**Background**

Fabricators of structural steel weld columns and beams with stubs, ribs and end plates. Few pieces repeat, so teaching a robot each one takes longer than welding it by hand. They need a nine-axis cantilever robotic welding station that reaches over the work from one side, measures it and welds it without taught programs. We expect to build 40 a year.

**Goals**

- Weld members up to 9 m long, within a section 2.0 m wide and 1.3 m high.
- Supply supports for work of up to 1 t, with its underside 0.4 to 0.5 m above the floor.
- Travel at 0.5 m/s along the work, 0.25 m/s across it and 0.15 m/s in height.
- Carry a 10 kg tool on an ISO 9409-1 flange.
- Return the torch to a point within ±0.5 mm.
- MAG weld at 400 A from 250 kg wire drums.

**Constraints**

- The frame fits a floor area of 15 by 5 m and stays under 5.5 m high. The arm may sweep beyond it inside the customer's fence. The operator stands outside.
- No piece is longer than 6.5 m, and no lift is over 1.5 t.
- The slab is uneven by ±10 mm and takes 5 MPa under any support. Anchors are allowed.
- Supply is 380 V three-phase, 46 kW at most, with air at 6 bar.
- Spatter, fume and grinding dust are constant.
- Stop buttons and the fence's gate must remove arc and motion. Every axis must then hold its load.
- The maker is a general machine builder with plate and sheet work, welding, machining, gear cutting, painting and assembly. It buys from foundries, forges, moulders, extruders, heat treaters, electronics assemblers and catalogue suppliers.

**Design reasoning**

## What hangs over the work

Three linear axes carry a six-axis arm. A column rides along the floor (X), a carriage crosses its boom (Y), and a ram (Z) lowers the arm upside down.

The estimated moving masses are:

- deck with equipment 1.30 t, column 0.68 t
- boom 0.95 t, box on its rear end 0.23 t
- carriage 0.18 t, ram 0.16 t, arm 0.22 t, tool 0.01 t

That makes 3.7 t. The worst case has the carriage at the boom's tip and the arm straight out. About the front rail:

- Tipping: 0.95 t × 0.40 m + 0.57 t × 2.5 m = 1.8 t·m.
- Holding: deck, column and rear box, 2.21 t × 0.85 m = 1.88 t·m.

An empty wire drum takes away 0.2 t·m, and the rear blocks then pull upward on their rail.

| Choice | Taken | Alternative | Why it loses |
|---|---|---|---|
| Height | Ram on the carriage, lifting 0.39 t | Raise the whole boom on the column | Boom, rear box, carriage and arm with tool, 1.59 t, need 15.6 kN, twice what the rack drive gives |
| Floor guides | Profile rails with ball blocks | Wheels on flat rails | The rear wheels lift with an empty drum |
| Boom | Closed box, 580 × 490 mm, 10 mm walls | The same plates as an open section | 3.8 kN·m over 2.5 m twists it 10°, the box 0.005° |
| Track support | Sleepers at most 1.28 m apart | Twice that pitch | Beam sag would move the ram 2 mm, not 0.24 mm |

## A track that can be carried in

A 12.2 m beam breaks the 6.5 m limit, so each beam is three bolted modules, the longest 4.88 m. The two beams stand 1.36 m apart on eleven sleepers. The column is off the deck's middle, so one front block takes most: 36 kN × (1/3 + 0.42/1.55) = 22 kN. Size 45 blocks are typically rated above 60 kN.

The busiest foot carries about 25 kN, and its anchor adds some 30 kN of pull. A 94 mm base would press 55,000 / 6,700 = 8.2 MPa on the slab. So the bases are 150 mm wide, and with a 17.5 mm anchor hole they press 55,000 / 17,400 = 3.2 MPa. M36 threads level the track by +18 and −13 mm.

Column and boom together would weigh 1.6 t, over the crane limit. They are therefore separate, with dowelled flanges and M20 bolts.

## Running into the stops

At 0.5 m/s the moving parts hold 0.5 × 3,700 × 0.5² = 460 J. Two 60 mm buffers at each end, squeezed by half, each see about 15 kN. At the near end they strike 130 mm below the level where the end wall widens. The wall is 221 mm wide and 12 mm thick there, and 15 kN × 130 mm would put some 370 MPa into it, above the yield of S355. At the far end they strike 135 mm below the top plate, which on the same width of wall makes some 380 MPa. So a gusset behind each of the four leads the force into the top plate and a cross rib. A full-speed run into the stops is still to be tested.

## Nine axes, need against rating

Linear needs assume 1 m/s². The 10 kg tool's centre is taken 0.1 m beyond the flange and 0.1 m off its axis.

| Axis | Needs | Has, rated |
|---|---|---|
| X | 3.7 t × 1 m/s² plus drag, 4 kN | 17.5 N·m × 20 / 0.045 m × 0.9 = 7.0 kN |
| Y | 0.6 kN plus drag | 7.5 kN, same drive as Z |
| Z | 0.39 t × 10.8 m/s² = 4.2 kN | 9.5 N·m × 32 / 0.036 m × 0.9 = 7.6 kN, taken as 7.5 kN |
| J1 | Inertia only, about 120 kg·m² | 390 N·m, for 3.2 rad/s² |
| J2 | 9.81 × (34 × 0.30 + 55 × 0.90 + 10 × 1.90) = 772 N·m | 784 N·m |
| J3 | 9.81 × (55 × 0.28 + 10 × 1.29) = 278 N·m | 412 N·m |
| J4 | 22 N·m | 72 N·m |
| J5 | 22 N·m | 29 N·m |
| J6 | 10 N·m | 22 N·m |

Every motor has a power-off brake. On Z it holds 20 × 32 / 0.036 = 17.8 kN against 3.8 kN of weight, so I leave out a balancer.

J1 to J3 use cycloidal reducers, J4 and J5 strain-wave gears, and J6 a hollow right-angle gearbox. J1 and J4 are hollow too, with tubes that keep cables off the turning sleeves. The wrist is an open yoke, so the 20 mm torch cable bends freely through J5.

## Plate for the frame, castings for the arm

Forty sets a year justify patterns for the arm's curved housings, but no permanent moulds. The frame is mostly flat plate, which needs no tooling.

| Pieces | Material | Process | What it asks of the shape |
|---|---|---|---|
| Beams, deck, column, boom | S355 | Laser cut, welded, stress-relieved, milled | 4 mm to mill at guide seats, 3 mm at column flanges |
| Ram | S355 tube 200 × 200 × 8 mm | Sawn, welded, stress-relieved, milled | Thick back plate for rails and rack |
| Arm base, turret, upper arm | Ductile iron | Sand cast, milled | 2° draft, machined seats |
| Elbow, forearm | Aluminium A356 | Sand cast, milled | The same |
| Gear case, wrist, belt covers | Aluminium 6061-T6 | Milled | Corners a cutter can reach |
| Pinions and spur wheels | 16MnCr5 | Turned, hobbed, hardened | Keyed bores, shrunk on |
| Feet, trunnion, J6 shaft | C45 | Turned | Stepped diameters |
| Carriage covers, cabinet, console shell | DC01 | Laser cut, folded | 2 mm sheet |
| Trestles | S235 | Laser cut, welded | Flat plates |

Motors, gearboxes, rails, racks, drag chains, bellows, welding set, camera and seam finder are bought. Bellows keep spatter off the X and Y guides and racks, and two pumps oil the blocks.

## Getting power and wire to the torch

Three drag chains follow X, Y and Z. In the Y and Z chains no line is over 14 mm, so the tightest bend, R105, is 7.5 diameters. Hoses leave the ram above its foot and reach the feeder behind the elbow in loose bows.

Welding draws 31,000 / (√3 × 380) = 47 A on a 50 A branch. The drives' 15 kVA draws 23 A on a 32 A branch. A 120 mm² return cable runs from a clamp on the work to the power source, which keeps welding current out of the guide blocks.

## Building it and getting back in

1. Set out the feet and sleepers, bolt on the beams and level them. Fit rails, rack and blocks, then set out trestles and console.
2. Shrink the pinions onto their gearboxes at the bench. Lower the deck onto its blocks.
3. Add column, boom and rear box, then carriage and ram. Prop the ram until its brake is proved, and after that whenever anyone works under it.
4. Fit the cabinet, the welding set and the other equipment, then build the arm from its base outward.
5. Fit bellows, drag chains and cables. Test the stops and zero all axes.

Four hatches open the column for its cables. The J1 to J4 gear rooms have grease nipples and relief plugs.

## Verdict on the brief

- Length 9 m: met, 10.19 m between buffers and 10.09 m between limit sensors.
- Section 2.0 × 1.3 m: to be tested. The ram crosses 2.0 m, and the shoulder moves from 1.69 to 2.49 m above the floor, but collisions around real work decide it.
- Supports: height and load met, underside at 440 mm; 1 t puts about 40 MPa into the trestle tops, which yield at 235. The two trestles stand 2.29 m apart for the 3.6 m piece drawn; their places under a 9 m member are to be worked out.
- Speeds: met; X and Y need 2,120 rpm from their motors and Z 1,270, all rated at 3,000.
- Tool 10 kg: missed at full stretch. J2 has only 2% in hand there, on estimated masses and with the hose pack not counted. The torch and seam finder weigh under 4 kg. The 12 N·m left carry 1.2 kg at 1 m, too thin a reserve for the hoses, so J2 needs the next larger reducer, with wider seats in turret and upper arm. The castings' walls round those seats are to be worked out.
- Repeat ±0.5 mm: to be tested.
- Measuring and welding without taught programs: not shown. Camera, seam finder and computer are in the model, but the software has yet to be written and tried.
- Welding 400 A from 250 kg drums: met, with a 500 A source and torch.
- Floor area: met, 13.3 × 4.5 m. The console stands outside the fence.
- Height: met, 4.8 m over the Z chain with the ram up.
- Longest piece: met, 5.91 m for the chain tray, the longest rigid one. Heaviest lift: met, about 0.95 t.
- Slab: levelling met; pressure to be tested, an estimated 3.2 MPa under the busiest foot with its anchor's pull.
- Supply: met, 380 V and 38 of 46 kW. At 400 A the source draws 34 V × 400 A / 0.8 = 17 kW, and the 32 A branch for all else at most 21 kW. The torch cleaner runs on 6 bar.
- Dust and spatter: missed at the wrist and the ram. The torch cable is exposed in the open wrist, and the Z rails and rack have no bellows, only the seals and scrapers of their blocks. Both need covers, which must be designed before release.
- Stops: the circuit and brakes provide it, with least to spare on J2, 20 × 121 = 2,420 N·m against 772; to be tested on site.

The spur gears are not ground. Their 0.15 mm of backlash lets the torch's tip, at most 2,500 mm from J1's axis and 660 mm from J4's, move 0.15 / 61.5 / 36 × 2,500 = 0.17 mm through J1 and 0.06 mm through J4. If the station misses ±0.5 mm, they must be ground. One hazard I do not accept:

- The Z brake and one pinion alone hold the ram, so it must be propped before anyone works under it. A second hold is missed. Spring-closed clamps on the Z rails must hold its 3.8 kN without them; their size is to be worked out, and they need room on the carriage and an air line.

The model that follows still lacks the clamps, the larger J2 reducer and the covers for the torch cable and the Z rails and rack, and must have them all before release.

design.py (build123d, millimetres) builds the pieces and their assembly, and ends with product, the parts list, where each made piece names the folder of its shop programs. Part 1 of 6:

FILE: design.py
"""Nine-axis cantilever welding station: a column on a floor track (X), a carriage on its boom (Y), a ram (Z) and an inverted six-axis arm."""
import math
from bisect import bisect
from collections import defaultdict
from contextlib import contextmanager
from functools import cache
from itertools import accumulate
from types import SimpleNamespace as Sizes

from build123d import *


def grid(us, vs):
    return [(u, v) for u in us for v in vs]


def row(count, pitch, centre=0):
    return [centre + pitch * (k - (count - 1) / 2) for k in range(count)]


def ring(count, d, start=0, at=(0, 0)):
    turns = [math.radians(start + 360 * k / count) for k in range(count)]
    return [(at[0] + d / 2 * math.cos(t), at[1] + d / 2 * math.sin(t)) for t in turns]


def shifted(points, centres):
    return [(u + a, v + b) for a, b in centres for u, v in points]


# ---------------------------------------------------------------- standard parts
SIDES = (-1, 1)
PITCH = {3: 0.5, 4: 0.7, 5: 0.8, 6: 1, 8: 1.25, 10: 1.5, 12: 1.75, 16: 2, 20: 2.5, 36: 3}
CLEAR = {3: 3.4, 4: 4.5, 5: 5.5, 6: 6.6, 8: 9, 10: 11, 12: 13.5, 16: 17.5, 20: 22}  # ISO 273
CAP_HEAD = {3: 5.5, 4: 7, 5: 8.5, 6: 10, 8: 13, 10: 16, 12: 18, 16: 24}  # ISO 4762
HEX_HEAD = {10: (16, 6.4), 12: (18, 7.5), 16: (24, 10), 20: (30, 12.5)}  # ISO 4017
BUTTON_HEAD = {4: (7.6, 2.2), 5: (9.5, 2.75), 6: (10.5, 3.3)}  # ISO 7380
NUT = {6: (10, 5.2), 12: (18, 10.8), 20: (30, 18), 36: (55, 31)}  # ISO 4032, ISO 8673
WASHER, TOOTHED_WASHER = (13, 24, 2.5), (6.4, 11, 0.7)  # ISO 7089 M12, DIN 6798 M6
CLINCH_HOLE, STANDOFF_HOLE = 5.4, 4.2  # for self-clinching M4 nuts and M3 standoffs
BUTTON_HOLE = 22.5  # IEC 60947-5-1
SEALS = {"Lip seal": (250, 270, 12), "J1 tube seal": (45, 55, 7), "J4 tube seal": (35, 45, 7)}  # DIN 3760
KEY = {10: (3, 1.2), 14: (5, 2), 19: (6, 2.5), 22: (8, 3), 35: (10, 3), 40: (12, 3), 45: (6, 2.5), 66: (8, 3)}  # shaft: key width, height proud
PLAY, PRESS, TIGHT = 0.04, 0.03, 0.008  # off a pilot's diameter; onto a shaft's, whose gear is warmed to go on; onto a bearing's journal
# The J1 and J4 pinions are ground to their measured motor shafts, and go on at 180 C, which leaves their case hard
SHRINK = defaultdict(lambda: PRESS, {14: 0.015, 19: 0.015})  # onto a motor's shaft, by its size
DOWEL = 5.2  # hole for a reducer's 5 mm clocking pin
SLOT_PLAY, SLOT_RUN = 0.02, 1  # a clocking slot is so much wider than its dowel's size, and so much longer than wide

# Profile guides of sizes 45 and 35
GUIDE = {45: Sizes(w=45, h=38, screw=12, seat=21, top=70, wide=86, long=140, thread=10, deep=17, holes=grid((-30, 30), (-30, 30))),
         35: Sizes(w=34, h=29, screw=8, seat=17, top=55, wide=70, long=112, thread=8, deep=12, holes=grid((-25, 25), (-25, 25)))}
RAIL = {"X": (45, 4000, row(38, 105)), "Y": (35, 2400, row(30, 80)), "Z": (35, 1440, row(18, 80))}
RACK_MODULE, RACK_SIZE, RACK_LINE, RACK_HOLE, RACK_SEAT = 3, 29, 26, 10, 20
RACK_PITCH = math.pi * RACK_MODULE
RACK = {"X": (212, row(16, 125)), "Y": (228, row(17, 125)), "Z": (106, row(8, 125))}
RACK_DOWELS = {axis: (sum(along[:2]) / 2, sum(along[-2:]) / 2) for axis, (_, along) in RACK.items()}
PINION_TEETH, PINION_FACE, PINION_HUB = {160: 30, 140: 24}, 32, (60, 20)  # teeth by gearbox size
# Beams, deck, column, boom and ram are stress-relieved at 600 C and straightened after welding, and then their seats are milled so deep.
# The land that is left beside a guide's seat is the datum shoulder of its rail and rack
LAND, FLANGE_STOCK = 4, 3
# Cut edges that a hand meets are broken before painting: ground on large plates, tumbled on small pieces, and the short runs that remain are filed. They are drawn square
EDGE_BREAK = 0.3

# AC servos by flange size, each with brake and absolute encoder
SERVO = {180: Sizes(pilot=114.3, circle=200, screw=12, flange=18, long=280, shaft=35, out=70, plug=14, kw=5.5, rpm=4500, brake=35, grams=26000),
         130: Sizes(pilot=110, circle=145, screw=8, flange=12, long=200, shaft=22, out=55, plug=14, kw=3, rpm=5000, brake=20, grams=10000),
         100: Sizes(pilot=95, circle=115, screw=8, flange=12, long=180, shaft=19, out=40, plug=14, kw=1.5, rpm=5000, brake=10, grams=5600),
         60: Sizes(pilot=50, circle=70, screw=4, flange=7, long=112, shaft=14, out=29, plug=4, kw=0.4, rpm=6000, brake=1.5, grams=1500)}
# Planetary gearboxes of the linear axes
PLANETARY = {160: Sizes(servo=180, pilot=110, nose=5, circle=140, screw=12, long=170, shaft=40, shoulder=38, ratio=20, radial=18, grams=22000),
             140: Sizes(servo=130, pilot=130, nose=20, circle=165, screw=10, long=125, shaft=40, shoulder=26, ratio=32, radial=14, grams=14000)}
PINION_LONG, GEARBOX_SUNK = PINION_FACE + PINION_HUB[1], 11
# Reducers of the arm, along z toward the output: pilot (d, length) behind z = 0, then flange, barrel and output (d, height);
# bolts and drive screws (count, circle, thread); input (d, length behind z = 0)
REDUCER = {"J1": Sizes(pilot=(200, 23), flange=(250, 20), barrel=(200, 42), out=(180, 50), bolts=(8, 228, 10), drive=(8, 140, 12), spigot=90, input=(66, 45), bore=50, socket=0, ratio=36, grams=19500),
           "J2": Sizes(pilot=(156, 29), flange=(190, 20), barrel=(156, 36), out=(140, 44), bolts=(12, 174, 8), drive=(6, 96, 12), spigot=60, input=(40, 92), bore=0, socket=22, ratio=121, grams=9300),
           "J3": Sizes(pilot=(130, 26), flange=(160, 16), barrel=(132, 31), out=(118, 38), bolts=(12, 146, 6), drive=(6, 72, 10), spigot=44, input=(34, 69), bore=0, socket=19, ratio=105, grams=6300),
           "J4": Sizes(pilot=(114, 13), flange=(148, 14), barrel=(123, 30), out=(118, 36), bolts=(6, 136, 6), drive=(6, 106, 6), spigot=60, input=(45, 32), bore=36, socket=0, ratio=50, grams=3100),
           "J5": Sizes(pilot=(48, 2), flange=(79, 8), barrel=(63, 29), out=(40, 32), bolts=(6, 71, 4), drive=(6, 27, 4), spigot=15, input=(10, 19), bore=0, socket=0, ratio=80, grams=680)}
SPUR_MODULE = 1.5
J1_TEETH, J1_FACE, J4_TEETH, J4_FACE = (30, 82), 16, (30, 48), 12
J1_CENTRES, J4_CENTRES = SPUR_MODULE * sum(J1_TEETH) / 2, SPUR_MODULE * sum(J4_TEETH) / 2
BELT_PITCH, BELT_W, PULLEY_TEETH, PULLEY_W, J6_STAGES = 5, 9, (20, 30), 13, (2, 8)  # HTD 5M

# ---------------------------------------------------------------- track
SLEEPER_X = [-5800, *(-5000 + 1170 * k for k in range(4)), *(-630 + 1280 * k for k in range(6))]
SLEEPER_W, SLEEPER_H, SLEEPER_WALL, SLEEPER_R, SLEEPER_HALF, SLEEPER_MITRE = 160, 70, 12, 14, 885, 55
FOOT_Y, FOOT_THREAD, FOOT_BAR_HOLE, TOE_Z, TOE_T = 830, 36, (8.5, 38), 105, 20
BEAM_Y, BEAM_MID, BEAM_LONG, BEAM_W = 680, 70, 12200, 200
BEAM_Z, SPLICES = TOE_Z + TOE_T + SLEEPER_H, row(2, 2464, BEAM_MID)  # each beam is three bolted modules
SOLE_T, WEB_T, WEB_H, CROWN_T = 12, 10, 158, 25 - LAND
BEAM_H = SOLE_T + WEB_H + CROWN_T
BEAM_TOP = BEAM_Z + BEAM_H
RIB_T, RIB_SPREAD, BEAM_BOLT, BEAM_END_T = 10, 75, 54, 12
MODULES = dict(zip(("Near", "Middle", "Far"), zip((BEAM_MID - BEAM_LONG / 2, *(x + BEAM_END_T for x in SPLICES)), (*(x - BEAM_END_T for x in SPLICES), BEAM_MID + BEAM_LONG / 2))))
# The long modules' top flanges are two butt-welded lengths, each within the milling table
CROWNS = {"Near end": (MODULES["Near"][0], sum(MODULES["Near"]) / 2), "Near": (sum(MODULES["Near"]) / 2, MODULES["Near"][1]), "Middle": MODULES["Middle"],
          "Far": (MODULES["Far"][0], sum(MODULES["Far"]) / 2), "Far end": (sum(MODULES["Far"]) / 2, MODULES["Far"][1])}
NOSE_LONG, NOSE_FLAT, NOSE_TIP, NOSE_T = 540, 120, 85, 4
NOSE_BOLTS, NOSE_SCREWS = grid((-65, 65), (-150, -100, -50)), grid((-75, 75), (-68, -24))
SPLICE_DOWELS = grid((-65, 65), [-125])
X_RAILS = row(3, RAIL["X"][1], BEAM_MID)
X_PINION = (280, BEAM_Y - BEAM_W / 2 + RACK_SIZE - RACK_LINE - RACK_MODULE * PINION_TEETH[160] / 2)
X_RACKS = row(6, RACK["X"][0] * RACK_PITCH, X_PINION[0] - 22 * RACK_PITCH)
X_STOPS, X_STOP_Y, X_STOP_Z, X_STOP_T, X_BUFFER = (-5970, 6110), 450, (300, 480), 25, 60
X_BELLOWS = Sizes(half=130, low=3, high=100, fold=26, pitch=28, ears=grid((-90, 90), [112]))
X_CHAIN, CHAIN = Sizes(w=200, h=60, pitch=90, hole=80), Sizes(w=116, h=54, pitch=62, hole=51)
CHAIN_FOOT, CHAIN_FOOT_T, TRAY_T = 36, 4, 3
X_TRAY, X_TRAY_HALF, X_TRAY_SLEEPERS, FEED_BOX = (320, 6230), 140, SLEEPER_X[6:], (340, 540)
X_TRAY_H, X_TRAY_SCREW, X_CHAIN_R, X_CHAIN_LOOP = 70, 118, 150, 3790
SKID_SLEEPERS, SKID_T = SLEEPER_X[3:6], 4

# ---------------------------------------------------------------- deck, column and boom
DECK_X, DECK_HALF, DECK_LIPS, DECK_RIB_T = (-770, 1000), 740, (6, 40), 12
SHOE_Z, SHOE_T, DECK_T, DECK_TOP = BEAM_TOP + GUIDE[45].top, 25 - LAND, 25, 640
DECK_Z = SHOE_Z + SHOE_T
DECK_RIB_H = DECK_TOP - DECK_T - DECK_Z
X_BLOCKS, CROSS_RIBS, UNDER_DECK = row(3, 775, 115), (-152, 520), DECK_Z + 60
WING_Z, GUSSET_Y, GUSSET_SNIPE = 260, 410, 90  # lower edge of the deck ends' wings, and the gussets behind them
X_RANGE = [X_STOPS[0] + X_BUFFER - DECK_X[0], X_STOPS[1] - X_BUFFER - DECK_X[1]]
# The X limit sensors look sideways at a cam on the front beam, which they meet X_WARNING before the buffers and can run past
X_LIMIT_X, X_LIMIT_Z, X_WARNING, CAM_LONG, CAM_T, TAB_Y, SENSING_GAP = (DECK_X[0] + 42, DECK_X[1] - 42), 376, 50, 130, 10, -512, 2.5
X_LIMIT_Y = BEAM_W / 2 - BEAM_Y + CAM_T + SENSING_GAP
X_CHAIN_Z = BEAM_Z + TRAY_T + X_CHAIN.h / 2
CHAIN_ARM_Z, CHAIN_ARM = X_CHAIN_Z + 2 * X_CHAIN_R - X_CHAIN.h / 2, 70
COLUMN_X, COLUMN_W, COLUMN_Y, WALL = -430, 580, (-150, 620), 10
COLUMN_FOOT_T, HEAD_T, FLANGE_LIP, KNEE_Z, FLARE_Y, HEAD_Z = 25 - FLANGE_STOCK, 25 - FLANGE_STOCK, 70, 2375, -400, 2996
COLUMN_Z = DECK_TOP - FLANGE_STOCK + COLUMN_FOOT_T
COLUMN_RIBS = (1150, 1750, 2330)
HATCH, HATCH_T, HATCH_Z, HATCH_SCREWS, TIE_BAR_Y, TIE_BAR_T = (240, 340), 3, row(4, 590, 1775), grid((-140, 140), row(3, 170)), 200, 4  # hand holes in the column's back
INSIDE = COLUMN_W / 2 - WALL
BOLT_X = COLUMN_W / 2 + FLANGE_LIP / 2
FOOT_BOLTS = grid((-BOLT_X, BOLT_X), row(6, 168, 235)) + grid((-110, 110), (-185, 655))
HEAD_BOLTS, HEAD_FRONT_BOLTS = grid((-BOLT_X, BOLT_X), row(7, 185, 120)), grid((-110, 110), [-437])
FOOT_DOWELS, HEAD_DOWELS = [(-BOLT_X, -100), (BOLT_X, 570)], [(-BOLT_X, -340), (BOLT_X, 580)]
BOOM_Y, BOOM_Z, BOOM_H = (-3232, 740), HEAD_Z + 2 * HEAD_T, 490
BOOM_TOP, BOOM_FACE = BOOM_Z + BOOM_H, COLUMN_X - COLUMN_W / 2
BOOM_RIBS = (610, *row(5, 560, -1520))
BOOM_FLANGE_T, BOX_BOLTS = 15, grid((-335, 335), row(3, 200, BOOM_H / 2))
BOX_LONG, BOX_DEEP, BOX_DROP, BOX_T, BOX_FRONT_T = 1840, 390, 20, 4, 20
PAD_T, Y_RAIL_Z, Y_MID, Y_STROKE = 15 - LAND, (3125, 3455), -1884, 1000
Y_SPAN, Y_END_T = 1342, 6  # half the distance between the bellows' end angles
# Each boom bellows has 62 pleats, and is 170 long when shut (2.6 a pleat) and 2170 when open (35 a pleat)
Y_BELLOWS = {"upper": Sizes(z=3405, half=95, low=15, high=64, fold=20, pitch=19, ears=grid((-106, 106), [40])),
             "lower": Sizes(z=3125, half=64, low=15, high=64, fold=20, pitch=19, ears=grid((-75, 75), [40]))}
Y_EARS = [(v, b.z + u) for b in Y_BELLOWS.values() for u, v in b.ears]  # off the boom's face, height
Y_STOP_Z, Y_STRIKER = 3250, 75
STOP_LONG, STOP_W, STOP_H, STOP_HOLE, STOP_AXIS, BUFFER = 40, 56, 44, 18, 26, 40
Y_STOPS = [Y_MID + s * (Y_STROKE + Y_STRIKER + BUFFER + STOP_LONG / 2) for s in SIDES]
Y_STRIKERS = [Y_MID + s * (Y_STRIKER - STOP_LONG / 2) for s in SIDES]
Y_CHAIN_X, Y_TRAY, Y_CHAIN_START, Y_CHAIN_LOOP = -615, (-2670, -200), -270, -2525
Y_TRAY_SCREWS, Y_TRAY_SLOT = grid((-68, 68), (-2600, -1500)), (CLEAR[6], 9, 3.2)  # the slots' width, length and corner
Y_CHAIN_SCREWS = grid((-CHAIN.hole, CHAIN.hole), [Y_CHAIN_START + CHAIN_FOOT / 2])
CAMERA_AT = (-2300, 3260)
CAMERA_SCREWS = shifted(grid((-260, 260), [0]), [CAMERA_AT])

# ---------------------------------------------------------------- carriage and ram
CARRIAGE_X, CARRIAGE_T = BOOM_FACE - PAD_T - GUIDE[35].top, 24.5
CARRIAGE_FACE = CARRIAGE_X - CARRIAGE_T
CARRIAGE_Y, CARRIAGE_Z, CORNER = (-2320, -1572), (2985, 3603), 55
Y_BLOCKS, WIPER_T, WIPER_SPAN, WIPER_Z = row(2, 204, Y_MID), 12, 172, (3180, 3450)
WIPERS = [Y_MID + s * (WIPER_SPAN - WIPER_T / 2) for s in SIDES]
Y_PINION = (-1770, 3348)
Y_RACK_Z = Y_PINION[1] + RACK_MODULE * PINION_TEETH[140] / 2 + RACK_LINE
RAM_Y, RAM_W, RAM_WALL, RAM_R, RAM_Z, RAM_LONG = -1995, 200, 8, 12, 2725, 1490
RAM_BACK, RAM_BACK_T, RAM_FOOT, RAM_FOOT_T, RAM_CAP_T = CARRIAGE_FACE - GUIDE[35].top, 20 - LAND, 330, 25 - FLANGE_STOCK, 6
RAM_X = RAM_BACK - RAM_BACK_T - RAM_W / 2
Z_RAILS, Z_BLOCKS, Z_RANGE, Z_STOP = (-65, 65), (3036, 3545), [-580, 220], 3300
Z_DOGS = [Z_STOP + s * (STOP_LONG + BUFFER) - travel for s, travel in zip((1, -1), Z_RANGE)]
Z_PINION = (-1812, 3130)
Z_RACK = (Z_PINION[0] - RACK_MODULE * PINION_TEETH[140] / 2 - RACK_LINE, Z_PINION[1] + 19 * RACK_PITCH)
Z_POST_H, Z_POST_AT, Z_POST_HOLES, Z_PLATE_T = 80, 88, (-2, 50), 20
LIMITS = {"Y": grid(row(2, 270, Y_MID), [Y_STOP_Z]), "Z": grid([-2005], row(2, 160, Z_STOP))}  # each sees its stop block 20 before the buffer
LIMIT_TIPS = {"Y": BOOM_FACE - STOP_H - SENSING_GAP, "Z": RAM_BACK + STOP_H + SENSING_GAP}
COVER_T, DRIVE_COVER, PUMP_COVER = 2, Sizes(edge=-1889, deep=452), Sizes(edge=-2112, deep=130)
COVER_TOP_SCREWS, COVER_SIDE_SCREWS = (-1810, -1740, -2220), (3130, 3460)
PUMP_AT, PUMP_HOLES, PUMP_HOOD, OIL_HOLE = (-2236, 3255), grid([0], (-82, 82)), (160, 220, 70), (-2036, 3300)
POST_Y, POST_Z, POST_SCREWS = -1690, 3526, (3545, 3585)
BRIDGE_Z, BRIDGE_T, BRIDGE_Y, Z_CHAIN_Y, Z_CHAIN_START, Z_CHAIN_TOP = 3865, 6, -1850, -1680, 4010, 4665
RAM_LUG_H, RAM_PORTS, RAM_PORT_Z, RAM_PORT_D = 46, (-45, 0, 45), 85, 38
SENSOR_BOX, SENSOR_BOX_HOLES = (-1640, 3400), grid([0], (-62, 62))  # the carriage's sensor box

# ---------------------------------------------------------------- equipment on the deck and column
CABINET_Y, CABINET_Z, CABINET = 280, 1600, Sizes(deep=660, door=664, half=340, high=605, t=2)
PANEL_T, PANEL_BOLTS, PANEL_PORT_Z = 6, grid((-290, 290), (50, 555)), 70
EARTH_BAR, EARTH_BAR_HOLES, EARTH_WAYS, DOOR_STUD, SHELL_STUD = (215, 100), grid((-78, 78), [0]), row(14, 10), (260, 90), (90, 90)
FILTERS, FILTER_HOLES = [(470, 440), (215, 150)], grid((-105, 105), (-85, 85))
DOOR_SCREWS, STOP_BUTTON, SIDE_PORT = grid([645], (80, 525)), (470, 180), (520, 280)
# Width, height, depth and places on the cabinet's panel
DEVICES = {"Axis drive": (90, 200, 220, grid((-225, -125, -25), [445])), "Arm drive": (55, 160, 170, grid(row(6, 65, -90), [220])),
           "Computer": (70, 200, 180, [(85, 445)]), "Power supply": (60, 125, 120, [(170, 480)]), "Contactor": (55, 90, 110, [(150, 220)]), "Safety relay": (45, 100, 115, [(240, 480)]),
           "Breaker": (54, 80, 75, [(160, 340)])}
IO_BOARD, IO_AT, IO_HOLES = (100, 160), (250, 310), grid((-44, 44), (-74, 74))
IO_TERMINALS = [(-42, 57), (0, 72), (-42, 24), (-42, -14), (42, 2), (42, 30), (42, -40), (-42, -52)]  # supply, computer, carriage, track, power source, deck pump, cleaner, safety relay
WELDER_AT, WELDER_LONG, WELDER_W, COOLER_H, WELDER_H = (225, -390), 660, 330, 260, 450
COOLER_BOLTS, DRUM_AT, DRUM_BOLTS = grid((-345, 345), (-120, 120)), (680, 130), ring(3, 540, 60)
DECK_PUMP, CLEANER_AT, CLEANER_HOLES = (40, 480), (150, 905), (-30, 30)
WELD_BOX, WELD_BOX_HOLES, REGULATOR, REGULATOR_HOLES = (375, 1250), grid((-95, 95), (-162, 162)), (120, 800), grid((-15, 15), [42])  # on the column's side
DRUM_H, BOOSTER_H, BOOSTER_HOLES = 880, 130, grid([0], (-36, 36))
HOSE_PORT, WIRE_PORT, DECK_PORTS, ROOF_PORT_Y, CAP_PORT_Y = (-40, 900), (470, 2750), [(660, -240), (20, -130)], -30, 12
# Lined cable openings: width, height, corner radius and wall
PORTS = {"Port": (130, 150, 40, WALL), "Deck": (110, 110, 30, DECK_T), "Rib": (220, 70, 25, DECK_RIB_T), "Roof": (130, 260, 30, WALL), "Cap": (120, 64, 12, RAM_CAP_T), "Cabinet": (220, 80, 20, WALL + CABINET.t + PANEL_T)}

# ---------------------------------------------------------------- console, which stands outside the fence
CONSOLE_AT, CONSOLE = Pos(-230, 2910, 0), Sizes(half=310, t=2, base=6, knee=940, lean=40, slope=580, neck=100, deep=380, haunch=(430, 555))
DESK = Pos(0, 0, CONSOLE.knee) * Rot(0, CONSOLE.lean, 0)  # z runs up the sloping face
FASCIA_T, SCREEN_AT, SCREEN_HOLES, DESK_BUTTONS = 3, (0, 340), grid((-231, 231), (-120, 120)), grid(row(3, -120), [85])  # stop, reset, start
DRAWER, DRAWER_Z, DRAWER_HOLES, CONSOLE_PORT = (540, 130), 748, grid((-283, 283), (-45, 45)), (-240, 60)

# ---------------------------------------------------------------- trestles and work
TRESTLE_X, TRESTLE_Y, TRESTLE_W, TRESTLE_LONG, TRESTLE_H, TRESTLE_T = (-3840, -1555), -2110, 250, 970, 420, 6
TRESTLE_PAD_T, TRESTLE_PAD_Y, BAR = 10, 407, 20
WORK_Y, WORK_X, WORK_HALF, WORK_H, WORK_T = -2110, (-4350, -720), 290, 205, 14

# ---------------------------------------------------------------- arm, each link in its own frame with the arm upright
SHOULDER, UPPER_ARM, ELBOW_OFFSET, FOREARM, WRIST = (160, 438), 615, 175, 1050, 100  # reach 1840
POSE = {"J1": -69, "J2": 11, "J3": -28, "J4": 29, "J5": -83, "J6": 30}
TRAVEL = {"J1": (-167, 167), "J2": (-80, 145), "J3": (-145, 75), "J4": (-190, 190), "J5": (-140, 120), "J6": (-220, 220)}
DRAFT = math.tan(math.radians(2))
BASE_BOLTS, BASE_T, BASE_DECK, BASE_RIM, BASE_BACK = grid((-135, 135), (-135, 135)), 22, (118, 140), 186, -250
HOOD_Z, HOOD, HOOD_SCREWS = 88, (124, 116, 80), grid((-76, 76), (-40, 40))
CELL_BOARD, CELL_HOLES, CELL_AT, PLUG_AT, PLUG_HOLES = (90, 50), grid((-40, 40), (-20, 20)), -24, 28, grid((-42, 42), [0])
CELL_SOCKETS, CELL_HOLDER, TUBE_SCREWS = grid(row(6, 11), [14]), (-12, -4), ring(3, 62)
PLATE_Z, PLATE_T, PLATE_D = BASE_DECK[1] + REDUCER["J1"].out[1], 66, 290
TURRET_Z = PLATE_Z + PLATE_T
TURRET_SCREWS = [(x, s * y) for x, y in ((12, 84), (72, 97), (121, 22)) for s in SIDES]
BASE_DOWELS, TURRET_DOWELS, GEAR_CASE_DOWELS, J4_PLATE_DOWELS = grid([0], (-148, 148)), grid([42], (-99, 99)), [(64, 133), (-64, 243)], grid((-42, 42), [0])
FOREARM_DOWELS = [(36, 0)]
J2_FACES, J3_FACES = (-89, 10), (-47, 28)  # reducer's face, motor's face
J2_HUB, J3_HUB, ARM_PARTING = J2_FACES[0] - REDUCER["J2"].out[1], J3_FACES[0] - REDUCER["J3"].out[1], -145
HUB_WEB, ARM_WINDOWS, ARM_BOSSES, ARM_BOSS_Y = 25, [(-78, 220), (-70, 400)], [(-67, 170), (-64, 420)], -208
# Rows: along the link, from and to across it, from and to along y, fullness, parting
TURRET_ROWS = [(250, -28, 136, -116, 116, 2.6, 0), (290, -24, 160, -108, 100, 2.8, 0), (335, -4, 205, -95, 58, 3, 0), (385, 28, 240, -85, 22, 3.5, 0), (438, 62, 255, -80, 6, 3.5, 0)]
TURRET_ROOM = [(215, 0, 106, -84, 84, 2.4, 0), (285, 0, 108, -84, 82, 2.4, 0), (320, 8, 130, -76, 32, 2.6, -8), (345, 22, 140, -62, -2, 2.6, -20), (376, 42, 104, -54, -4, 2.6, -28)]  # it ends short of the J2 gear room and of the J2 motor's face
ARM_ROWS = [(30, -74, 70, -204, -137, 3.5), (90, -94, 38, -203, -136, 3.5), (170, -116, -18, -200, -126, 3), (280, -130, -40, -194, -112, 3), (400, -112, -28, -182, -100, 3), (500, -80, 8, -172, -93, 3), (590, -52, 46, -160, -90, 3.5)]
ELBOW_X, ELBOW_MID, ELBOW_HALF, GEAR_CASE_T = (-40, 160), 188, (74.5, 93), 40
GEAR_CASE_SCREWS = grid((-56, 56), (ELBOW_MID - 72, ELBOW_MID + 72))
ARM_CLAMPS, ELBOW_CLAMPS, GATE_FLAT = [(-48, 130), (-30, 515)], [(100, -25), (112, 25), (135, 70)], -90  # holes that hold the castings on the mill, and the flat where the gate was
HOSE_BRACKET_T, HOSE_EYES = 5, {"conduit": (-92, 37), "hose": (-138, 37)}
J4_PLATE_T, J4_PLATE_SCREWS = 6, grid((-42, 42), (-9, 9))
J4_POCKET = (108, 70, 28, 14)  # width, height, corner and depth of the room for the J4 motor's plate
FEEDER_SCREWS, FEEDER_SHELF, FEEDER_T, FEEDER_HOLES = grid((-46, 46), (150, 228)), 116, 8, grid((-245, -145), (-40, 40))
ROLL_FACE = ELBOW_X[1] + GEAR_CASE_T + REDUCER["J4"].out[1] - FOREARM  # from the wrist's centre
ADAPTER_T, COLLAR_D, COLLAR_T = 16, 146, 10
FOREARM_SCREWS = ring(2, 134) + ring(4, 134, 45)  # where a straight driver passes the forearm's belly
CHEEK, FORK_GAP, FORK_ROOT = 66, (-45, 54), -190
SIDE_RIB, SIDE_RIB_Y, RIB_COVER_T = [(-485, -8, 24), (-715, -10, 24)], 53, 2
RIB_COVER_SCREWS = grid(row(3, 120, -600), [-9])
CHEEK_OUTLINE = [(0, 0, 54), (-412, 24, 28), (-412, -40, 28), (-215, -42, 26)]
COVER_H, SIDE_COVER_SCREWS = 34, [(-418, 26), (-230, 38), (-38, 42), (-38, -45), (-180, -52), (-424, -36)]
WRIST_MOTORS, BELT_Y = {"J5": (-361.7, -22), "J6": (-269, -22)}, 79  # for belts of 850 and 665
MOTOR_PLATE_T, MOTOR_PLATE_SCREWS = 5, grid((-41, 57), (-20, 20))
MOTOR_WINDOW, MOTOR_PLATE_LAP = (82, 66, 7), 3  # length, width and corner of a wrist motor's window in the forearm, and how far its plate laps it
WRIST_HALF, WRIST_FACE, WRIST_BORE, J6_BOLTS, TOOL_SCREWS = 42, 60, 64, ring(4, 96, 45), ring(4, 40, 45)  # tool face to ISO 9409-1-40-4-M6
# The wrist is an open yoke, so that the torch cable bends freely through the J5 axis; the J6 gearbox's input head reaches back into it
YOKE_SLOT, YOKE_SIDE, YOKE_FRONT, J6_HEAD, LAYSHAFT_AT = (-29, 45), 52, 50, 32, (28, 0)
TOOL_DOWEL, TOOL_BORE, TRUNNION_SCREWS = 20, 25, ring(4, 55, 45)
COUPLING_AT, COUPLING_Y, COUPLING_HOLES = (-80, 205), (-78, -38), grid((-58, -45), [168])  # plugs of the J4 to J6 motors, behind the elbow
SENSOR_T, SENSOR_OUT, SENSOR_HOLES = 8, 90, grid((-25, 25), [190])
MOUNT_LONG, NECK_STRAIGHT, NECK_BEND, NECK_TIP, NECK_TURN = 175, 280, 22, 105, -90
# A joint is at its zero when a two-pin gauge enters the reamed hole (way, level, place) in each of its links; J6 has the tool's dowel
ZERO_D, ZERO_DEEP = 4, 6
ZERO_HOLES = {"Arm base": [("+x", 146, (0, BASE_RIM - 6))], "Turret plate": [("+x", PLATE_D / 2, (0, 8))], "Turret": [("+x", SHOULDER[0] + 105, (-70, SHOULDER[1]))],
              "Upper arm": [("+x", 92, (-152, 0)), ("-x", -72, (-110, UPPER_ARM))], "Elbow": [("-x", -88, (-32, 0))], "Gear case": [("-z", ELBOW_MID - ELBOW_HALF[1] + 1, (30, 0))],
              "Forearm": [("-z", -45, (-770, 0)), ("-z", -52, (0, -56))], "Wrist": [("-z", -WRIST_HALF, (0, -36))]}
# Grease nipple and relief plug of the J1 to J4 gear rooms, M8 x 1 taper: way, level, place and depth
GREASE_THREAD, GREASE_DEEP = 8, 9
GREASE_PORTS = {"Turret plate": [("+x", PLATE_D / 2, (0, 35), 80), ("-x", -PLATE_D / 2, (0, 35), 35)],
                "Turret": [("+x", SHOULDER[0] + 107, (-30, SHOULDER[1]), 53), ("+z", SHOULDER[1] + 107, (SHOULDER[0], -30), 53)],
                "Elbow": [("-z", -89, (0, 8), 43), ("-x", -89, (8, 0), 43)],
                "Gear case": [("+y", ELBOW_HALF[0], (14, ELBOW_OFFSET), 36), ("-y", -ELBOW_HALF[0], (14, ELBOW_OFFSET), 36)]}


# ================================================================ features
CUT = Mode.SUBTRACT
DIRECTION = {"x": Vector(1, 0, 0), "y": Vector(0, 1, 0), "z": Vector(0, 0, 1)}


def across(axis, level):
    """The sketch plane square to an axis; its two coordinates are the other axes in the order x, y, z."""
    return {"x": Plane.YZ, "y": Plane.XZ, "z": Plane.XY}[axis].offset(-level if axis == "y" else level)


def spot(axis, level, point):
    return across(axis, level).from_local_coords(tuple(point))


def block(x0, x1, y0, y1, z0, z1, mode=Mode.ADD):
    with Locations(((x0 + x1) / 2, (y0 + y1) / 2, (z0 + z1) / 2)):
        Box(abs(x1 - x0), abs(y1 - y0), abs(z1 - z0), mode=mode)


def prism(points, a, b, axis="z", mode=Mode.ADD):
    extrude(Face(Wire.make_polygon([spot(axis, a, p) for p in points])), b - a, DIRECTION[axis], mode=mode)


def pad(w, h, r, a, b, axis="z", at=((0, 0),), mode=Mode.ADD):
    with BuildSketch(across(axis, a)) as sketch:
        with Locations(*at):
            RectangleRounded(w, h, r)
    extrude(sketch.sketch, b - a, DIRECTION[axis], mode=mode)


def window(w, h, r, a, b, axis="z", at=((0, 0),)):
    pad(w, h, r, a, b, axis, at, CUT)


def boss(d, a, b, axis="z", at=((0, 0),), mode=Mode.ADD):
    with BuildSketch(across(axis, a)) as sketch:
        with Locations(*at):
            Circle(d / 2)
    extrude(sketch.sketch, b - a, DIRECTION[axis], mode=mode)


def holes(d, a, b, axis="z", at=((0, 0),)):
    boss(d, a, b, axis, at, CUT)


def blind_holes(d, mouth, floor, axis="z", at=((0, 0),)):
    """Blind holes that end in the drill's point."""
    for p in at:
        turned([(0, mouth), (d / 2, mouth), (d / 2, floor), (0, floor + math.copysign(0.3 * d, floor - mouth))], axis, p, CUT)


def turned(profile, axis="z", at=(0, 0), mode=Mode.ADD):
    """Revolves (radius, level) points."""
    points = [spot(axis, level, (at[0] + r, at[1])) for r, level in profile]
    revolve(Face(Wire.make_polygon(points)), Axis(spot(axis, 0, at), DIRECTION[axis]), mode=mode)


def seat(d, mouth, floor, axis="z", at=(0, 0), lead=0.6):
    """A bore with a lead-in chamfer at its mouth."""
    turned([(0, mouth), (d / 2 + lead, mouth), (d / 2, mouth + math.copysign(lead, floor - mouth)), (d / 2, floor), (0, floor)], axis, at, CUT)


def slot_outline(d, centre, at):
    """The slot for a dowel that only clocks its piece: it points at the dowel or spigot that centres it."""
    with BuildSketch() as sketch:
        with Locations(at):
            SlotCenterToCenter(SLOT_RUN, d + SLOT_PLAY, math.degrees(math.atan2(at[1] - centre[1], at[0] - centre[0])))
    return sketch.face()


def clocking_slot(d, a, b, axis, centre, at):
    extrude(across(axis, a) * slot_outline(d, centre, at), b - a, DIRECTION[axis], mode=CUT)


def key(shaft, a, b):
    w, proud = KEY[shaft]
    block(shaft / 2 - 2, shaft / 2 + proud, -w / 2 + 0.01, w / 2 - 0.01, a, b)


def keyway(shaft, a, b):
    w, proud = KEY[shaft]
    block(0, shaft / 2 + proud + 0.3, -w / 2, w / 2, a, b, CUT)


def beside(path, distance):
    """The polyline that runs so far to the left of path, with mitred corners."""
    ways = [(Vector(b) - Vector(a)).normalized() for a, b in zip(path, path[1:])]
    lefts = [Vector(-w.Y, w.X) for w in (ways[0], *ways, ways[-1])]
    return [tuple(Vector(p) + (m + n) * (distance / (1 + m.dot(n))))[:2] for p, m, n in zip(path, lefts, lefts[1:])]


def folded(path, t, r, a, b, axis="z"):
    """Sheet of thickness t on the left of path, bent with the inside radius r."""
    other = beside(path, t)
    face = Face(Wire.make_polygon([*path, *other[::-1]]))
    for before, here, after, twin in zip(path, path[1:], path[2:], other[1:]):
        left = (Vector(here) - Vector(before)).cross(Vector(after) - Vector(here)).Z > 0
        for corner, radius in ((here, r + t * left), (twin, r + t * (not left))):
            face = face.fillet_2d(radius, [face.vertices().sort_by_distance((*corner, 0))[0]])
    extrude(across(axis, a) * face, b - a, DIRECTION[axis])


def wrap(circles, inset=0):
    """The outline stretched round circles (u, v, radius), listed anticlockwise."""
    discs = [(Vector(u, v), r - inset) for u, v, r in circles]
    pairs = list(zip(discs, discs[1:] + discs[:1]))
    normals = [math.atan2((q - p).Y, (q - p).X) - math.acos((r - s) / (q - p).length) for (p, r), (q, s) in pairs]
    out = lambda angle: Vector(math.cos(angle), math.sin(angle))
    edges = []
    for ((p, r), (q, s)), came, goes in zip(pairs, normals[-1:] + normals, normals):
        middle = came + (goes - came) % math.tau / 2
        edges += [Edge.make_three_point_arc(p + out(came) * r, p + out(middle) * r, p + out(goes) * r), Edge.make_line(p + out(goes) * r, q + out(goes) * s)]
    return Wire(edges)


def wrapped(circles, a, b, axis="z", inset=0, mode=Mode.ADD):
    extrude(across(axis, a) * Face(wrap(circles, inset)), b - a, DIRECTION[axis], mode=mode)


def drafted(circles, levels, axis="y", parting=0, mode=Mode.ADD):
    """A cast pad, widest at the parting."""
    add(Solid.make_loft([across(axis, level) * wrap(circles, abs(level - parting) * DRAFT) for level in levels], True), mode=mode)


def drum(r, y0, y1, at, parting=0, edge=4, mode=Mode.ADD):
    """A cast barrel about y, widest at the parting, with broken rims."""
    r0, r1 = r - (parting - y0) * DRAFT, r - (y1 - parting) * DRAFT
    turned([(0, y0), (r0 - edge, y0), (r0, y0 + edge), (r, parting), (r1, y1 - edge), (r1 - edge, y1), (0, y1)], "y", at, mode)


def draft_end(axis, level, out):
    """Slopes the end of a sculpted body, which faces out along the axis, back from the parting."""
    wedge = [(level - out * 130 * DRAFT / 1.5, -130), (level, 0), (level - out * 130 * DRAFT / 1.5, 130), (level + out * 5, 130), (level + out * 5, -130)]
    return [p[::-1] for p in wedge] if axis == "z" else wedge


def corners(u0, u1, v0, v1, r):
    return [(u1 - r, v0 + r, r), (u1 - r, v1 - r, r), (u0 + r, v1 - r, r), (u0 + r, v0 + r, r)]


def clipped(u0, u1, v0, v1, c):
    """A rectangle with its corners cut off."""
    return [(u0 + c, v0), (u1 - c, v0), (u1, v0 + c), (u1, v1 - c), (u1 - c, v1), (u0 + c, v1), (u0, v1 - c), (u0, v0 + c)]


def hexagon(flats):
    return ring(6, flats / math.cos(math.pi / 6))


def gear_teeth(module, count, a, b):
    """Involute teeth of 20 degrees with a backlash of 0.05 modules; one tooth stands on +x."""
    pitch, pressure = module * count / 2, math.radians(20)
    base, root, tip = pitch * math.cos(pressure), pitch - 1.25 * module, pitch + module
    involute = lambda r: math.tan(t := math.acos(min(base / r, 1))) - t
    half = lambda r: (math.pi / 2 - 0.05) / count + involute(pitch) - involute(r)
    polar = lambda r, angle: Vector(r * math.cos(angle), r * math.sin(angle), a)
    foot, edges = max(base, root), []
    radii = [foot + (tip - foot) * f for f in (0, 0.1, 0.3, 0.6, 1)]
    for k in range(count):
        mid, following = math.tau * k / count, math.tau * (k + 1) / count
        for s in SIDES:
            edges.append(Edge.make_spline([polar(r, mid + s * half(r)) for r in radii]))
            if foot > root:
                edges.append(Edge.make_line(polar(root, mid + s * half(foot)), polar(foot, mid + s * half(foot))))
        edges.append(Edge.make_three_point_arc(polar(tip, mid - half(tip)), polar(tip, mid), polar(tip, mid + half(tip))))
        edges.append(Edge.make_three_point_arc(polar(root, mid + half(foot)), polar(root, (mid + following) / 2), polar(root, following - half(foot))))
    extrude(Face(Wire(edges)), b - a, DIRECTION["z"])


def section(x, y0, y1, z0, z1, n, mid, slope):
    """The outline across X at x: y0 to y1 wide at height mid, z0 to z1 high. n: 2 an ellipse, 6 nearly square. Both halves lean in from mid by the draft."""
    y, half, edges = (y0 + y1) / 2, (y1 - y0) / 2, []
    for high in (z1 - mid, z0 - mid):
        lean = min(slope * abs(high), 0.6 * half)
        turns = [k * math.pi / 400 for k in range(401)]
        rise = [abs(math.sin(t)) ** (2 / n) if 0 < k < 400 else 0 for k, t in enumerate(turns)]
        fine = [Vector(x, y + (half - lean * r) * math.copysign(abs(math.cos(t)) ** (2 / n), math.cos(t)), mid + high * r) for t, r in zip(turns, rise)]
        run = [0, *accumulate((b - a).length for a, b in zip(fine, fine[1:]))]
        spots = [(bisect(run, s := run[-1] * k / 12) - 1, s) for k in range(1, 12)]
        points = [fine[0], *(fine[i] + (fine[i + 1] - fine[i]) * ((s - run[i]) / (run[i + 1] - run[i])) for i, s in spots), fine[-1]]
        ways = [Vector(0, -lean, way * high).normalized() * (run[-1] / 12) for way in (1, -1)]
        edges.append(Edge.make_spline(points, ways, parameters=list(range(13)), scale=False))
    return Wire(edges)


def even(rows, count=16):
    """Rows at even steps, on curves that pass through the given ones and never overshoot them."""
    steps = [math.hypot(b[0] - a[0], max(abs(v - u) for u, v in zip(a[1:5], b[1:5]))) for a, b in zip(rows, rows[1:])]
    rates = [[(v - u) / h for u, v in zip(a, b)] for a, b, h in zip(rows, rows[1:], steps)]
    slopes = [rates[0], *([2 * p * q / (p + q) if p * q > 0 else 0 for p, q in zip(a, b)] for a, b in zip(rates, rates[1:])), rates[-1]]
    out = []
    for i in range(count):
        s, k = i * sum(steps) / (count - 1), 0
        while k < len(steps) - 1 and s > steps[k]:
            s, k = s - steps[k], k + 1
        t, h = s / steps[k], steps[k]
        out.append([(1 + 2 * t) * (1 - t) ** 2 * a + t * (1 - t) ** 2 * h * p + t * t * (3 - 2 * t) * b + t * t * (t - 1) * h * q for a, b, p, q in zip(rows[k], rows[k + 1], slopes[k], slopes[k + 1])])
    return out


def sculpted(rows, along, mode=Mode.ADD):
    """A smooth cast body along x or z through rows, drawn from the sand along y."""
    if along == "x":
        rows = [(r[0], -r[2], -r[1], *r[3:]) for r in rows]
    rows, at = even(rows) if len(rows) > 2 else rows, Plane(origin=(0, 0, 0), x_dir=DIRECTION[along], z_dir=DIRECTION["y"])
    near = [(rows[max(k - 1, 0)], rows[min(k + 1, len(rows) - 1)]) for k in range(len(rows))]
    steep = [min(math.hypot(1, max(abs(b[1] - a[1]), abs(b[2] - a[2])) / (b[0] - a[0])), 4) for a, b in near]
    add(Solid.make_loft([at * section(*r, DRAFT * s) for r, s in zip(rows, steep)]), mode=mode)


def bolts_of(joint, at=(0, 0)):
    count, circle, _ = REDUCER[joint].bolts
    return ring(count, circle, 180 / count if count % 4 == 0 else 0, at)


def drive_of(joint, at=(0, 0)):
    count, circle, _ = REDUCER[joint].drive
    return ring(count, circle, 180 / count, at)


def dowel_of(joint, at=(0, 0)):
    return [(at[0] + REDUCER[joint].drive[1] / 2, at[1])]


def sense_of(way):
    return int(way[0] + "1")


def service_holes(name):
    """A link's zero holes and grease ports."""
    for way, level, at in ZERO_HOLES[name]:
        blind_holes(ZERO_D, level + 2 * sense_of(way), level - ZERO_DEEP * sense_of(way), way[1], [at])
    for way, level, at, deep in GREASE_PORTS.get(name, ()):
        for d, depth in ((GREASE_THREAD, GREASE_DEEP), (GREASE_THREAD - 1, deep)):
            holes(d, level + 2 * sense_of(way), level - depth * sense_of(way), way[1], [at])


# ================================================================ track
def make_foot():
    r = FOOT_THREAD / 2
    with BuildPart() as part:
        turned([(0, 0), (75, 0), (76, 1), (76, 12), (26, 28), (22, 32), (22, 50), (15.5, 50), (15.5, 58), (r, 60.5), (r, 143), (r - 2.5, 145.5), (0, 145.5)])
        holes(CLEAR[16], 0, 150)  # for the floor anchor
        holes(FOOT_BAR_HOLE[0], -25, 25, "x", [(0, FOOT_BAR_HOLE[1])])  # for a tommy bar
    return part.part


def make_toe_plate():
    with BuildPart() as part:
        pad(SLEEPER_W, 2 * (SLEEPER_HALF - FOOT_Y), 5, 0, TOE_T)
        holes(FOOT_THREAD, 0, TOE_T)
    return part.part


def make_sleeper():
    top = SLEEPER_HALF - SLEEPER_H * math.tan(math.radians(SLEEPER_MITRE))
    low, high = -SLEEPER_H / 2, SLEEPER_H / 2
    with BuildPart() as part:
        pad(SLEEPER_W, SLEEPER_H, SLEEPER_R, -SLEEPER_HALF, SLEEPER_HALF, "y")
        window(SLEEPER_W - 2 * SLEEPER_WALL, SLEEPER_H - 2 * SLEEPER_WALL, SLEEPER_R - SLEEPER_WALL, -SLEEPER_HALF, SLEEPER_HALF, "y")
        prism([(-SLEEPER_HALF, low), (SLEEPER_HALF, low), (top, high), (-top, high)], -SLEEPER_W, SLEEPER_W, "x", Mode.INTERSECT)
        holes(FOOT_THREAD + 3, low, 0, at=grid([0], (-FOOT_Y, FOOT_Y)))
        holes(12, 0, high, at=[(0, s * BEAM_Y + t * BEAM_BOLT) for s, t in grid(SIDES, SIDES)])
        holes(6, 0, high, at=[(0, s * y) for s, y in grid(SIDES, (X_CHAIN.hole, X_TRAY_SCREW))])
    return part.part


def on_span(span, places):
    """Those places on the track that fall within a span, about its middle."""
    x0, x1 = span
    return [(x - (x0 + x1) / 2, y) for x, y in places if x0 < x < x1]


def beam_plate(span, wide, high, *drilled):
    """One length of a beam's plate, about its middle, with the holes (diameter, places on the track) that fall on it."""
    x0, x1 = span
    with BuildPart() as part:
        block((x0 - x1) / 2, (x1 - x0) / 2, -wide / 2, wide / 2, 0, high)
        for d, places in drilled:
            holes(d, 0, high, at=on_span(span, places))
    return part.part


SOLE_HOLES = CLEAR[12], grid(SLEEPER_X, (-BEAM_BOLT, BEAM_BOLT))
RAIL_THREADS = 12, [(x + u, 0) for x, u in grid(X_RAILS, RAIL["X"][2])]
RACK_THREADS, RACK_PINS = [(8, [(x + u, RACK_SIZE - RACK_HOLE - BEAM_W / 2) for x, u in grid(X_RACKS, along)]) for along in (RACK["X"][1], RACK_DOWELS["X"])]


def crown_clamps(s):
    return grid(row(4, 760), [-s * 46])


def crown_plate(name, s, *drilled):
    """The top flange of the beam on side s, with the land along the rail's inner edge."""
    x0, x1 = span = CROWNS[name]
    with BuildPart() as part:
        add(beam_plate(span, BEAM_W, CROWN_T, RAIL_THREADS, *drilled))
        block((x0 - x1) / 2, (x1 - x0) / 2, -s * GUIDE[45].w / 2, -s * (BEAM_W / 2 - RACK_SIZE), CROWN_T, CROWN_T + LAND)
        holes(26, 0, CROWN_T + LAND, at=on_span(span, SOLE_HOLES[1]))  # a driver reaches the sole's screws
        holes(CLEAR[6], 0, CROWN_T + LAND, at=crown_clamps(s))  # hold it down for milling
    return part.part


def make_near_sole():
    return beam_plate(MODULES["Near"], BEAM_W, SOLE_T, SOLE_HOLES)


def make_near_web():
    return beam_plate(MODULES["Near"], WEB_T, WEB_H)


def make_near_crown():
    return crown_plate("Near", -1)


def make_near_rack_crown():
    return crown_plate("Near", 1, RACK_THREADS, RACK_PINS)


def make_near_end_crown():
    return crown_plate("Near end", -1)


def make_near_end_rack_crown():
    return crown_plate("Near end", 1, RACK_THREADS, RACK_PINS)


def make_middle_sole():
    return beam_plate(MODULES["Middle"], BEAM_W, SOLE_T, SOLE_HOLES)


def make_middle_web():
    return beam_plate(MODULES["Middle"], WEB_T, WEB_H)


def make_middle_crown():
    return crown_plate("Middle", -1)


def make_middle_rack_crown():
    return crown_plate("Middle", 1, RACK_THREADS, RACK_PINS)


def make_far_sole():
    return beam_plate(MODULES["Far"], BEAM_W, SOLE_T, SOLE_HOLES)


def make_far_web():
    return beam_plate(MODULES["Far"], WEB_T, WEB_H)


def make_far_crown():
    return crown_plate("Far", -1)


def make_far_rack_crown():
    return crown_plate("Far", 1, RACK_THREADS, RACK_PINS)


def make_far_end_crown():
    return crown_plate("Far end", -1)


def make_far_end_rack_crown():
    return crown_plate("Far end", 1, RACK_THREADS, RACK_PINS)

def rib_outline(*arm):
    """A stiffener between the flanges, sniped clear of the web's welds."""
    root = WEB_T / 2
    return [(root + 14, 0), (BEAM_W / 2, 0), *arm, (BEAM_W / 2, WEB_H), (root + 14, WEB_H), (root, WEB_H - 14), (root, 14)]


def make_beam_rib():
    with BuildPart() as part:
        prism(rib_outline(), -RIB_T / 2, RIB_T / 2, "x")
    return part.part


def track_stop(z, *arm):
    with BuildPart() as part:
        prism(rib_outline(*arm), -X_STOP_T / 2, X_STOP_T / 2, "x")
        holes(10, -X_STOP_T / 2, X_STOP_T / 2, "x", [(BEAM_Y - X_STOP_Y, z - BEAM_Z - SOLE_T)])
    return part.part


def make_low_stop():
    return track_stop(X_STOP_Z[0], (295, 50), (295, 135))


def make_high_stop():
    return track_stop(X_STOP_Z[1], (200, 0), (265, 65), (265, 225), (295, 250), (295, 313), (205, 313), (185, 293), (185, WEB_H))


def make_limit_cam():
    with BuildPart() as part:
        block(-CAM_LONG / 2, CAM_LONG / 2, 0, CAM_T, -9, 9)
    return part.part


def make_chain_skid():  # carries the X chain's upper run beyond the tray
    with BuildPart() as part:
        folded([(-210, 185), (-160, 220), (-90, 220), (-40, 185), (-40, 0), (40, 0)], SKID_T, SKID_T, -115, 115, "y")
        holes(CLEAR[6], 0, SKID_T, at=grid([0], (-X_CHAIN.hole, X_CHAIN.hole)))
    return part.part


def make_beam_end():
    with BuildPart() as part:
        block(0, BEAM_END_T, -BEAM_W / 2, BEAM_W / 2, -BEAM_H, 0)
        holes(CLEAR[12], 0, BEAM_END_T, "x", NOSE_BOLTS)
        holes(10, 0, BEAM_END_T, "x", SPLICE_DOWELS)
    return part.part


def make_nose_top():
    with BuildPart() as part:
        block(0, NOSE_LONG, NOSE_T - BEAM_W / 2, BEAM_W / 2 - NOSE_T, -NOSE_T, 0)
    return part.part


def make_nose_side():
    with BuildPart() as part:
        prism([(0, 0), (0, -BEAM_H), (NOSE_FLAT, -BEAM_H), (NOSE_LONG, -NOSE_TIP), (NOSE_LONG, 0)], -NOSE_T / 2, NOSE_T / 2, "y")
    return part.part


def nose_wall(deep, thread, points):
    half = BEAM_W / 2 - NOSE_T
    with BuildPart() as part:
        prism(clipped(-half, half, -deep, -NOSE_T, 6), 0, BEAM_END_T, "x")
        holes(thread, 0, BEAM_END_T, "x", points)
    return part.part


def make_nose_root():
    return nose_wall(BEAM_H, 12, NOSE_BOLTS)


def make_nose_tip():
    return nose_wall(NOSE_TIP, 6, NOSE_SCREWS)


def make_bellows_plate():
    half, wide = BEAM_W / 2, X_BELLOWS.half + 3
    with BuildPart() as part:
        prism([(-half, -NOSE_TIP), (half, -NOSE_TIP), (half, -20), (wide, 5), (wide, 100), (half + 5, 123), (-half - 5, 123), (-wide, 100), (-wide, 5), (-half, -20)], 0, 6, "x")
        holes(CLEAR[6], 0, 6, "x", NOSE_SCREWS)
        holes(6, 0, 6, "x", X_BELLOWS.ears)
    return part.part


def make_x_tray():
    with BuildPart() as part:
        block(*X_TRAY, -X_TRAY_HALF, X_TRAY_HALF, 0, X_TRAY_H)
        block(*X_TRAY, TRAY_T - X_TRAY_HALF, X_TRAY_HALF - TRAY_T, TRAY_T, X_TRAY_H, CUT)
        holes(CLEAR[6], 0, TRAY_T, at=grid(X_TRAY_SLEEPERS, (-X_TRAY_SCREW, X_TRAY_SCREW)) + grid(X_TRAY_SLEEPERS[:1], (-X_CHAIN.hole, X_CHAIN.hole)))
    return part.part


# ================================================================ deck
def block_holes(y):
    return shifted(GUIDE[45].holes, grid(X_BLOCKS, [y]))


def deck_shoe(drive):
    box, at = PLANETARY[160], (X_PINION[0], X_PINION[1] - BEAM_Y)
    half = DECK_HALF - BEAM_Y
    with BuildPart() as part:
        block(DECK_X[0] + DECK_RIB_T, DECK_X[1] - DECK_RIB_T, -half, half, 0, SHOE_T)
        if drive:
            prism([(at[0] - 200, -half), (at[0] - 90, at[1] - 95), (at[0] + 90, at[1] - 95), (at[0] + 200, -half)], 0, SHOE_T)
            block(DECK_X[0] + DECK_RIB_T, DECK_X[1] - DECK_RIB_T, GUIDE[45].wide / 2, half, -LAND, 0)
            seat(box.pilot, SHOE_T, 0, at=at)
            holes(CLEAR[box.screw], 0, SHOE_T, at=ring(4, box.circle, 45, at))
        holes(CLEAR[GUIDE[45].thread], 0, SHOE_T, at=block_holes(0))
    return part.part


def make_front_shoe():
    return deck_shoe(False)


def make_rear_shoe():
    return deck_shoe(True)


def make_sensor_tab():
    half = X_LIMIT_X[0] - DECK_X[0] - DECK_RIB_T
    with BuildPart() as part:
        block(-half, half, -DECK_RIB_T, 0, -20, 20)
        holes(12, -DECK_RIB_T, 0, "y")
    return part.part


def make_deck_end():
    low, top, notch = BEAM_TOP + 5, DECK_TOP - DECK_T, BEAM_TOP + 44
    side = [(340, DECK_Z), (380, WING_Z), (495, WING_Z), (540, low), (570, low), (570, notch), (712, notch), (712, low), (785, low), (785, 515), (DECK_HALF, 535), (DECK_HALF, top)]
    with BuildPart() as part:
        prism(side + [(-y, z) for y, z in side[::-1]], 0, DECK_RIB_T, "x")
        holes(6, 0, DECK_RIB_T, "x", shifted(X_BELLOWS.ears, grid((-BEAM_Y, BEAM_Y), [BEAM_TOP])))
    return part.part


def make_deck_chain_end():
    with BuildPart() as part:
        add(make_deck_end())
        window(200, 56, 12, 0, DECK_RIB_T, "x", [(0, CHAIN_ARM_Z + 38)])
    return part.part


def make_deck_side():
    with BuildPart() as part:
        block(DECK_X[0] + DECK_RIB_T, DECK_X[1] - DECK_RIB_T, -DECK_RIB_T / 2, DECK_RIB_T / 2, 0, DECK_RIB_H)
    return part.part


def make_deck_rib():
    with BuildPart() as part:
        prism(clipped(DECK_RIB_T - DECK_HALF, DECK_HALF - DECK_RIB_T, 0, DECK_RIB_H, 14), 0, DECK_RIB_T, "x")
        window(*PORTS["Rib"][:3], 0, DECK_RIB_T, "x", [(0, UNDER_DECK - DECK_Z)])
    return part.part


def deck_gusset(wall, rib):  # leads a buffer's blow from the wing to the top plate and the nearest cross rib; the sensor's lead and an oil line pass its large snipe
    top = DECK_TOP - DECK_T
    with BuildPart() as part:
        prism([(wall, WING_Z), (wall + 40, WING_Z), (rib, DECK_Z), (rib, top - 14), (rib - 14, top), (wall + GUSSET_SNIPE, top), (wall, top - GUSSET_SNIPE)], -DECK_RIB_T / 2, DECK_RIB_T / 2, "y")
    return part.part


def make_deck_gusset():
    return deck_gusset(DECK_X[0] + DECK_RIB_T, CROSS_RIBS[0])


def make_far_gusset():  # drawn half a turn from its place
    return deck_gusset(DECK_RIB_T - DECK_X[1], -CROSS_RIBS[1] - DECK_RIB_T)


def make_chain_arm():
    with BuildPart() as part:
        block(0, CHAIN_ARM, -X_CHAIN.w / 2, X_CHAIN.w / 2, -10, 0)
        holes(6, -10, 0, at=grid([CHAIN_ARM - CHAIN_FOOT / 2], (-X_CHAIN.hole, X_CHAIN.hole)))
    return part.part


def deck_top(mode):  # two butt-welded plates, so that the one under the column is within the milling table
    lips, aside, rim = sum(DECK_LIPS), (DECK_LIPS[1] - DECK_LIPS[0]) / 2, FLANGE_LIP + 3
    bed = DECK_X[0] - lips, COLUMN_X + COLUMN_W / 2 + rim, COLUMN_Y[0] - rim, DECK_HALF + lips
    with BuildPart() as part:
        pad(DECK_X[1] - DECK_X[0] + lips, 2 * DECK_HALF + lips, 10, 0, DECK_T, at=[(sum(DECK_X) / 2 + aside, -aside)])
        block(*bed, DECK_T - FLANGE_STOCK, DECK_T, CUT)
        window(190, 190, 15, 0, DECK_T, at=[X_PINION])
        window(300, 300, 40, 0, DECK_T, at=[(COLUMN_X, 50)])
        window(*PORTS["Deck"][:3], 0, DECK_T, at=DECK_PORTS)
        holes(26, 0, DECK_T, at=block_holes(-BEAM_Y) + block_holes(BEAM_Y))  # a driver reaches the blocks' screws
        holes(20, 0, DECK_T, at=shifted(FOOT_BOLTS, [(COLUMN_X, 0)]))
        holes(16, 0, DECK_T, at=shifted(FOOT_DOWELS, [(COLUMN_X, 0)]))
        holes(8, 0, DECK_T, at=shifted(COOLER_BOLTS, [WELDER_AT]) + shifted(DRUM_BOLTS, [DRUM_AT]))
        holes(6, 0, DECK_T, at=shifted(PUMP_HOLES, [DECK_PUMP]))
        block(*bed, 0, DECK_T, mode)
    return part.part


def make_column_bed():
    return deck_top(Mode.INTERSECT)


def make_deck_plate():
    return deck_top(CUT)


# ================================================================ column
def make_column_side():
    with BuildPart() as part:
        prism([(COLUMN_Y[0], 0), (COLUMN_Y[1], 0), (COLUMN_Y[1], HEAD_Z - COLUMN_Z), (FLARE_Y, HEAD_Z - COLUMN_Z), (COLUMN_Y[0], KNEE_Z - COLUMN_Z)], 0, WALL, "x")
    return part.part


def make_column_cabinet_side():
    with BuildPart() as part:
        add(make_column_side())
        holes(10, 0, WALL, "x", shifted(PANEL_BOLTS, [(CABINET_Y, CABINET_Z - COLUMN_Z)]))
        window(*PORTS["Cabinet"][:3], 0, WALL, "x", [(CABINET_Y, CABINET_Z - COLUMN_Z + PANEL_PORT_Z)])
        window(*PORTS["Port"][:3], 0, WALL, "x", shifted([HOSE_PORT, WIRE_PORT], [(0, -COLUMN_Z)]))
        holes(6, 0, WALL, "x", shifted(shifted(WELD_BOX_HOLES, [WELD_BOX]) + shifted(REGULATOR_HOLES, [REGULATOR]), [(0, -COLUMN_Z)]))
    return part.part
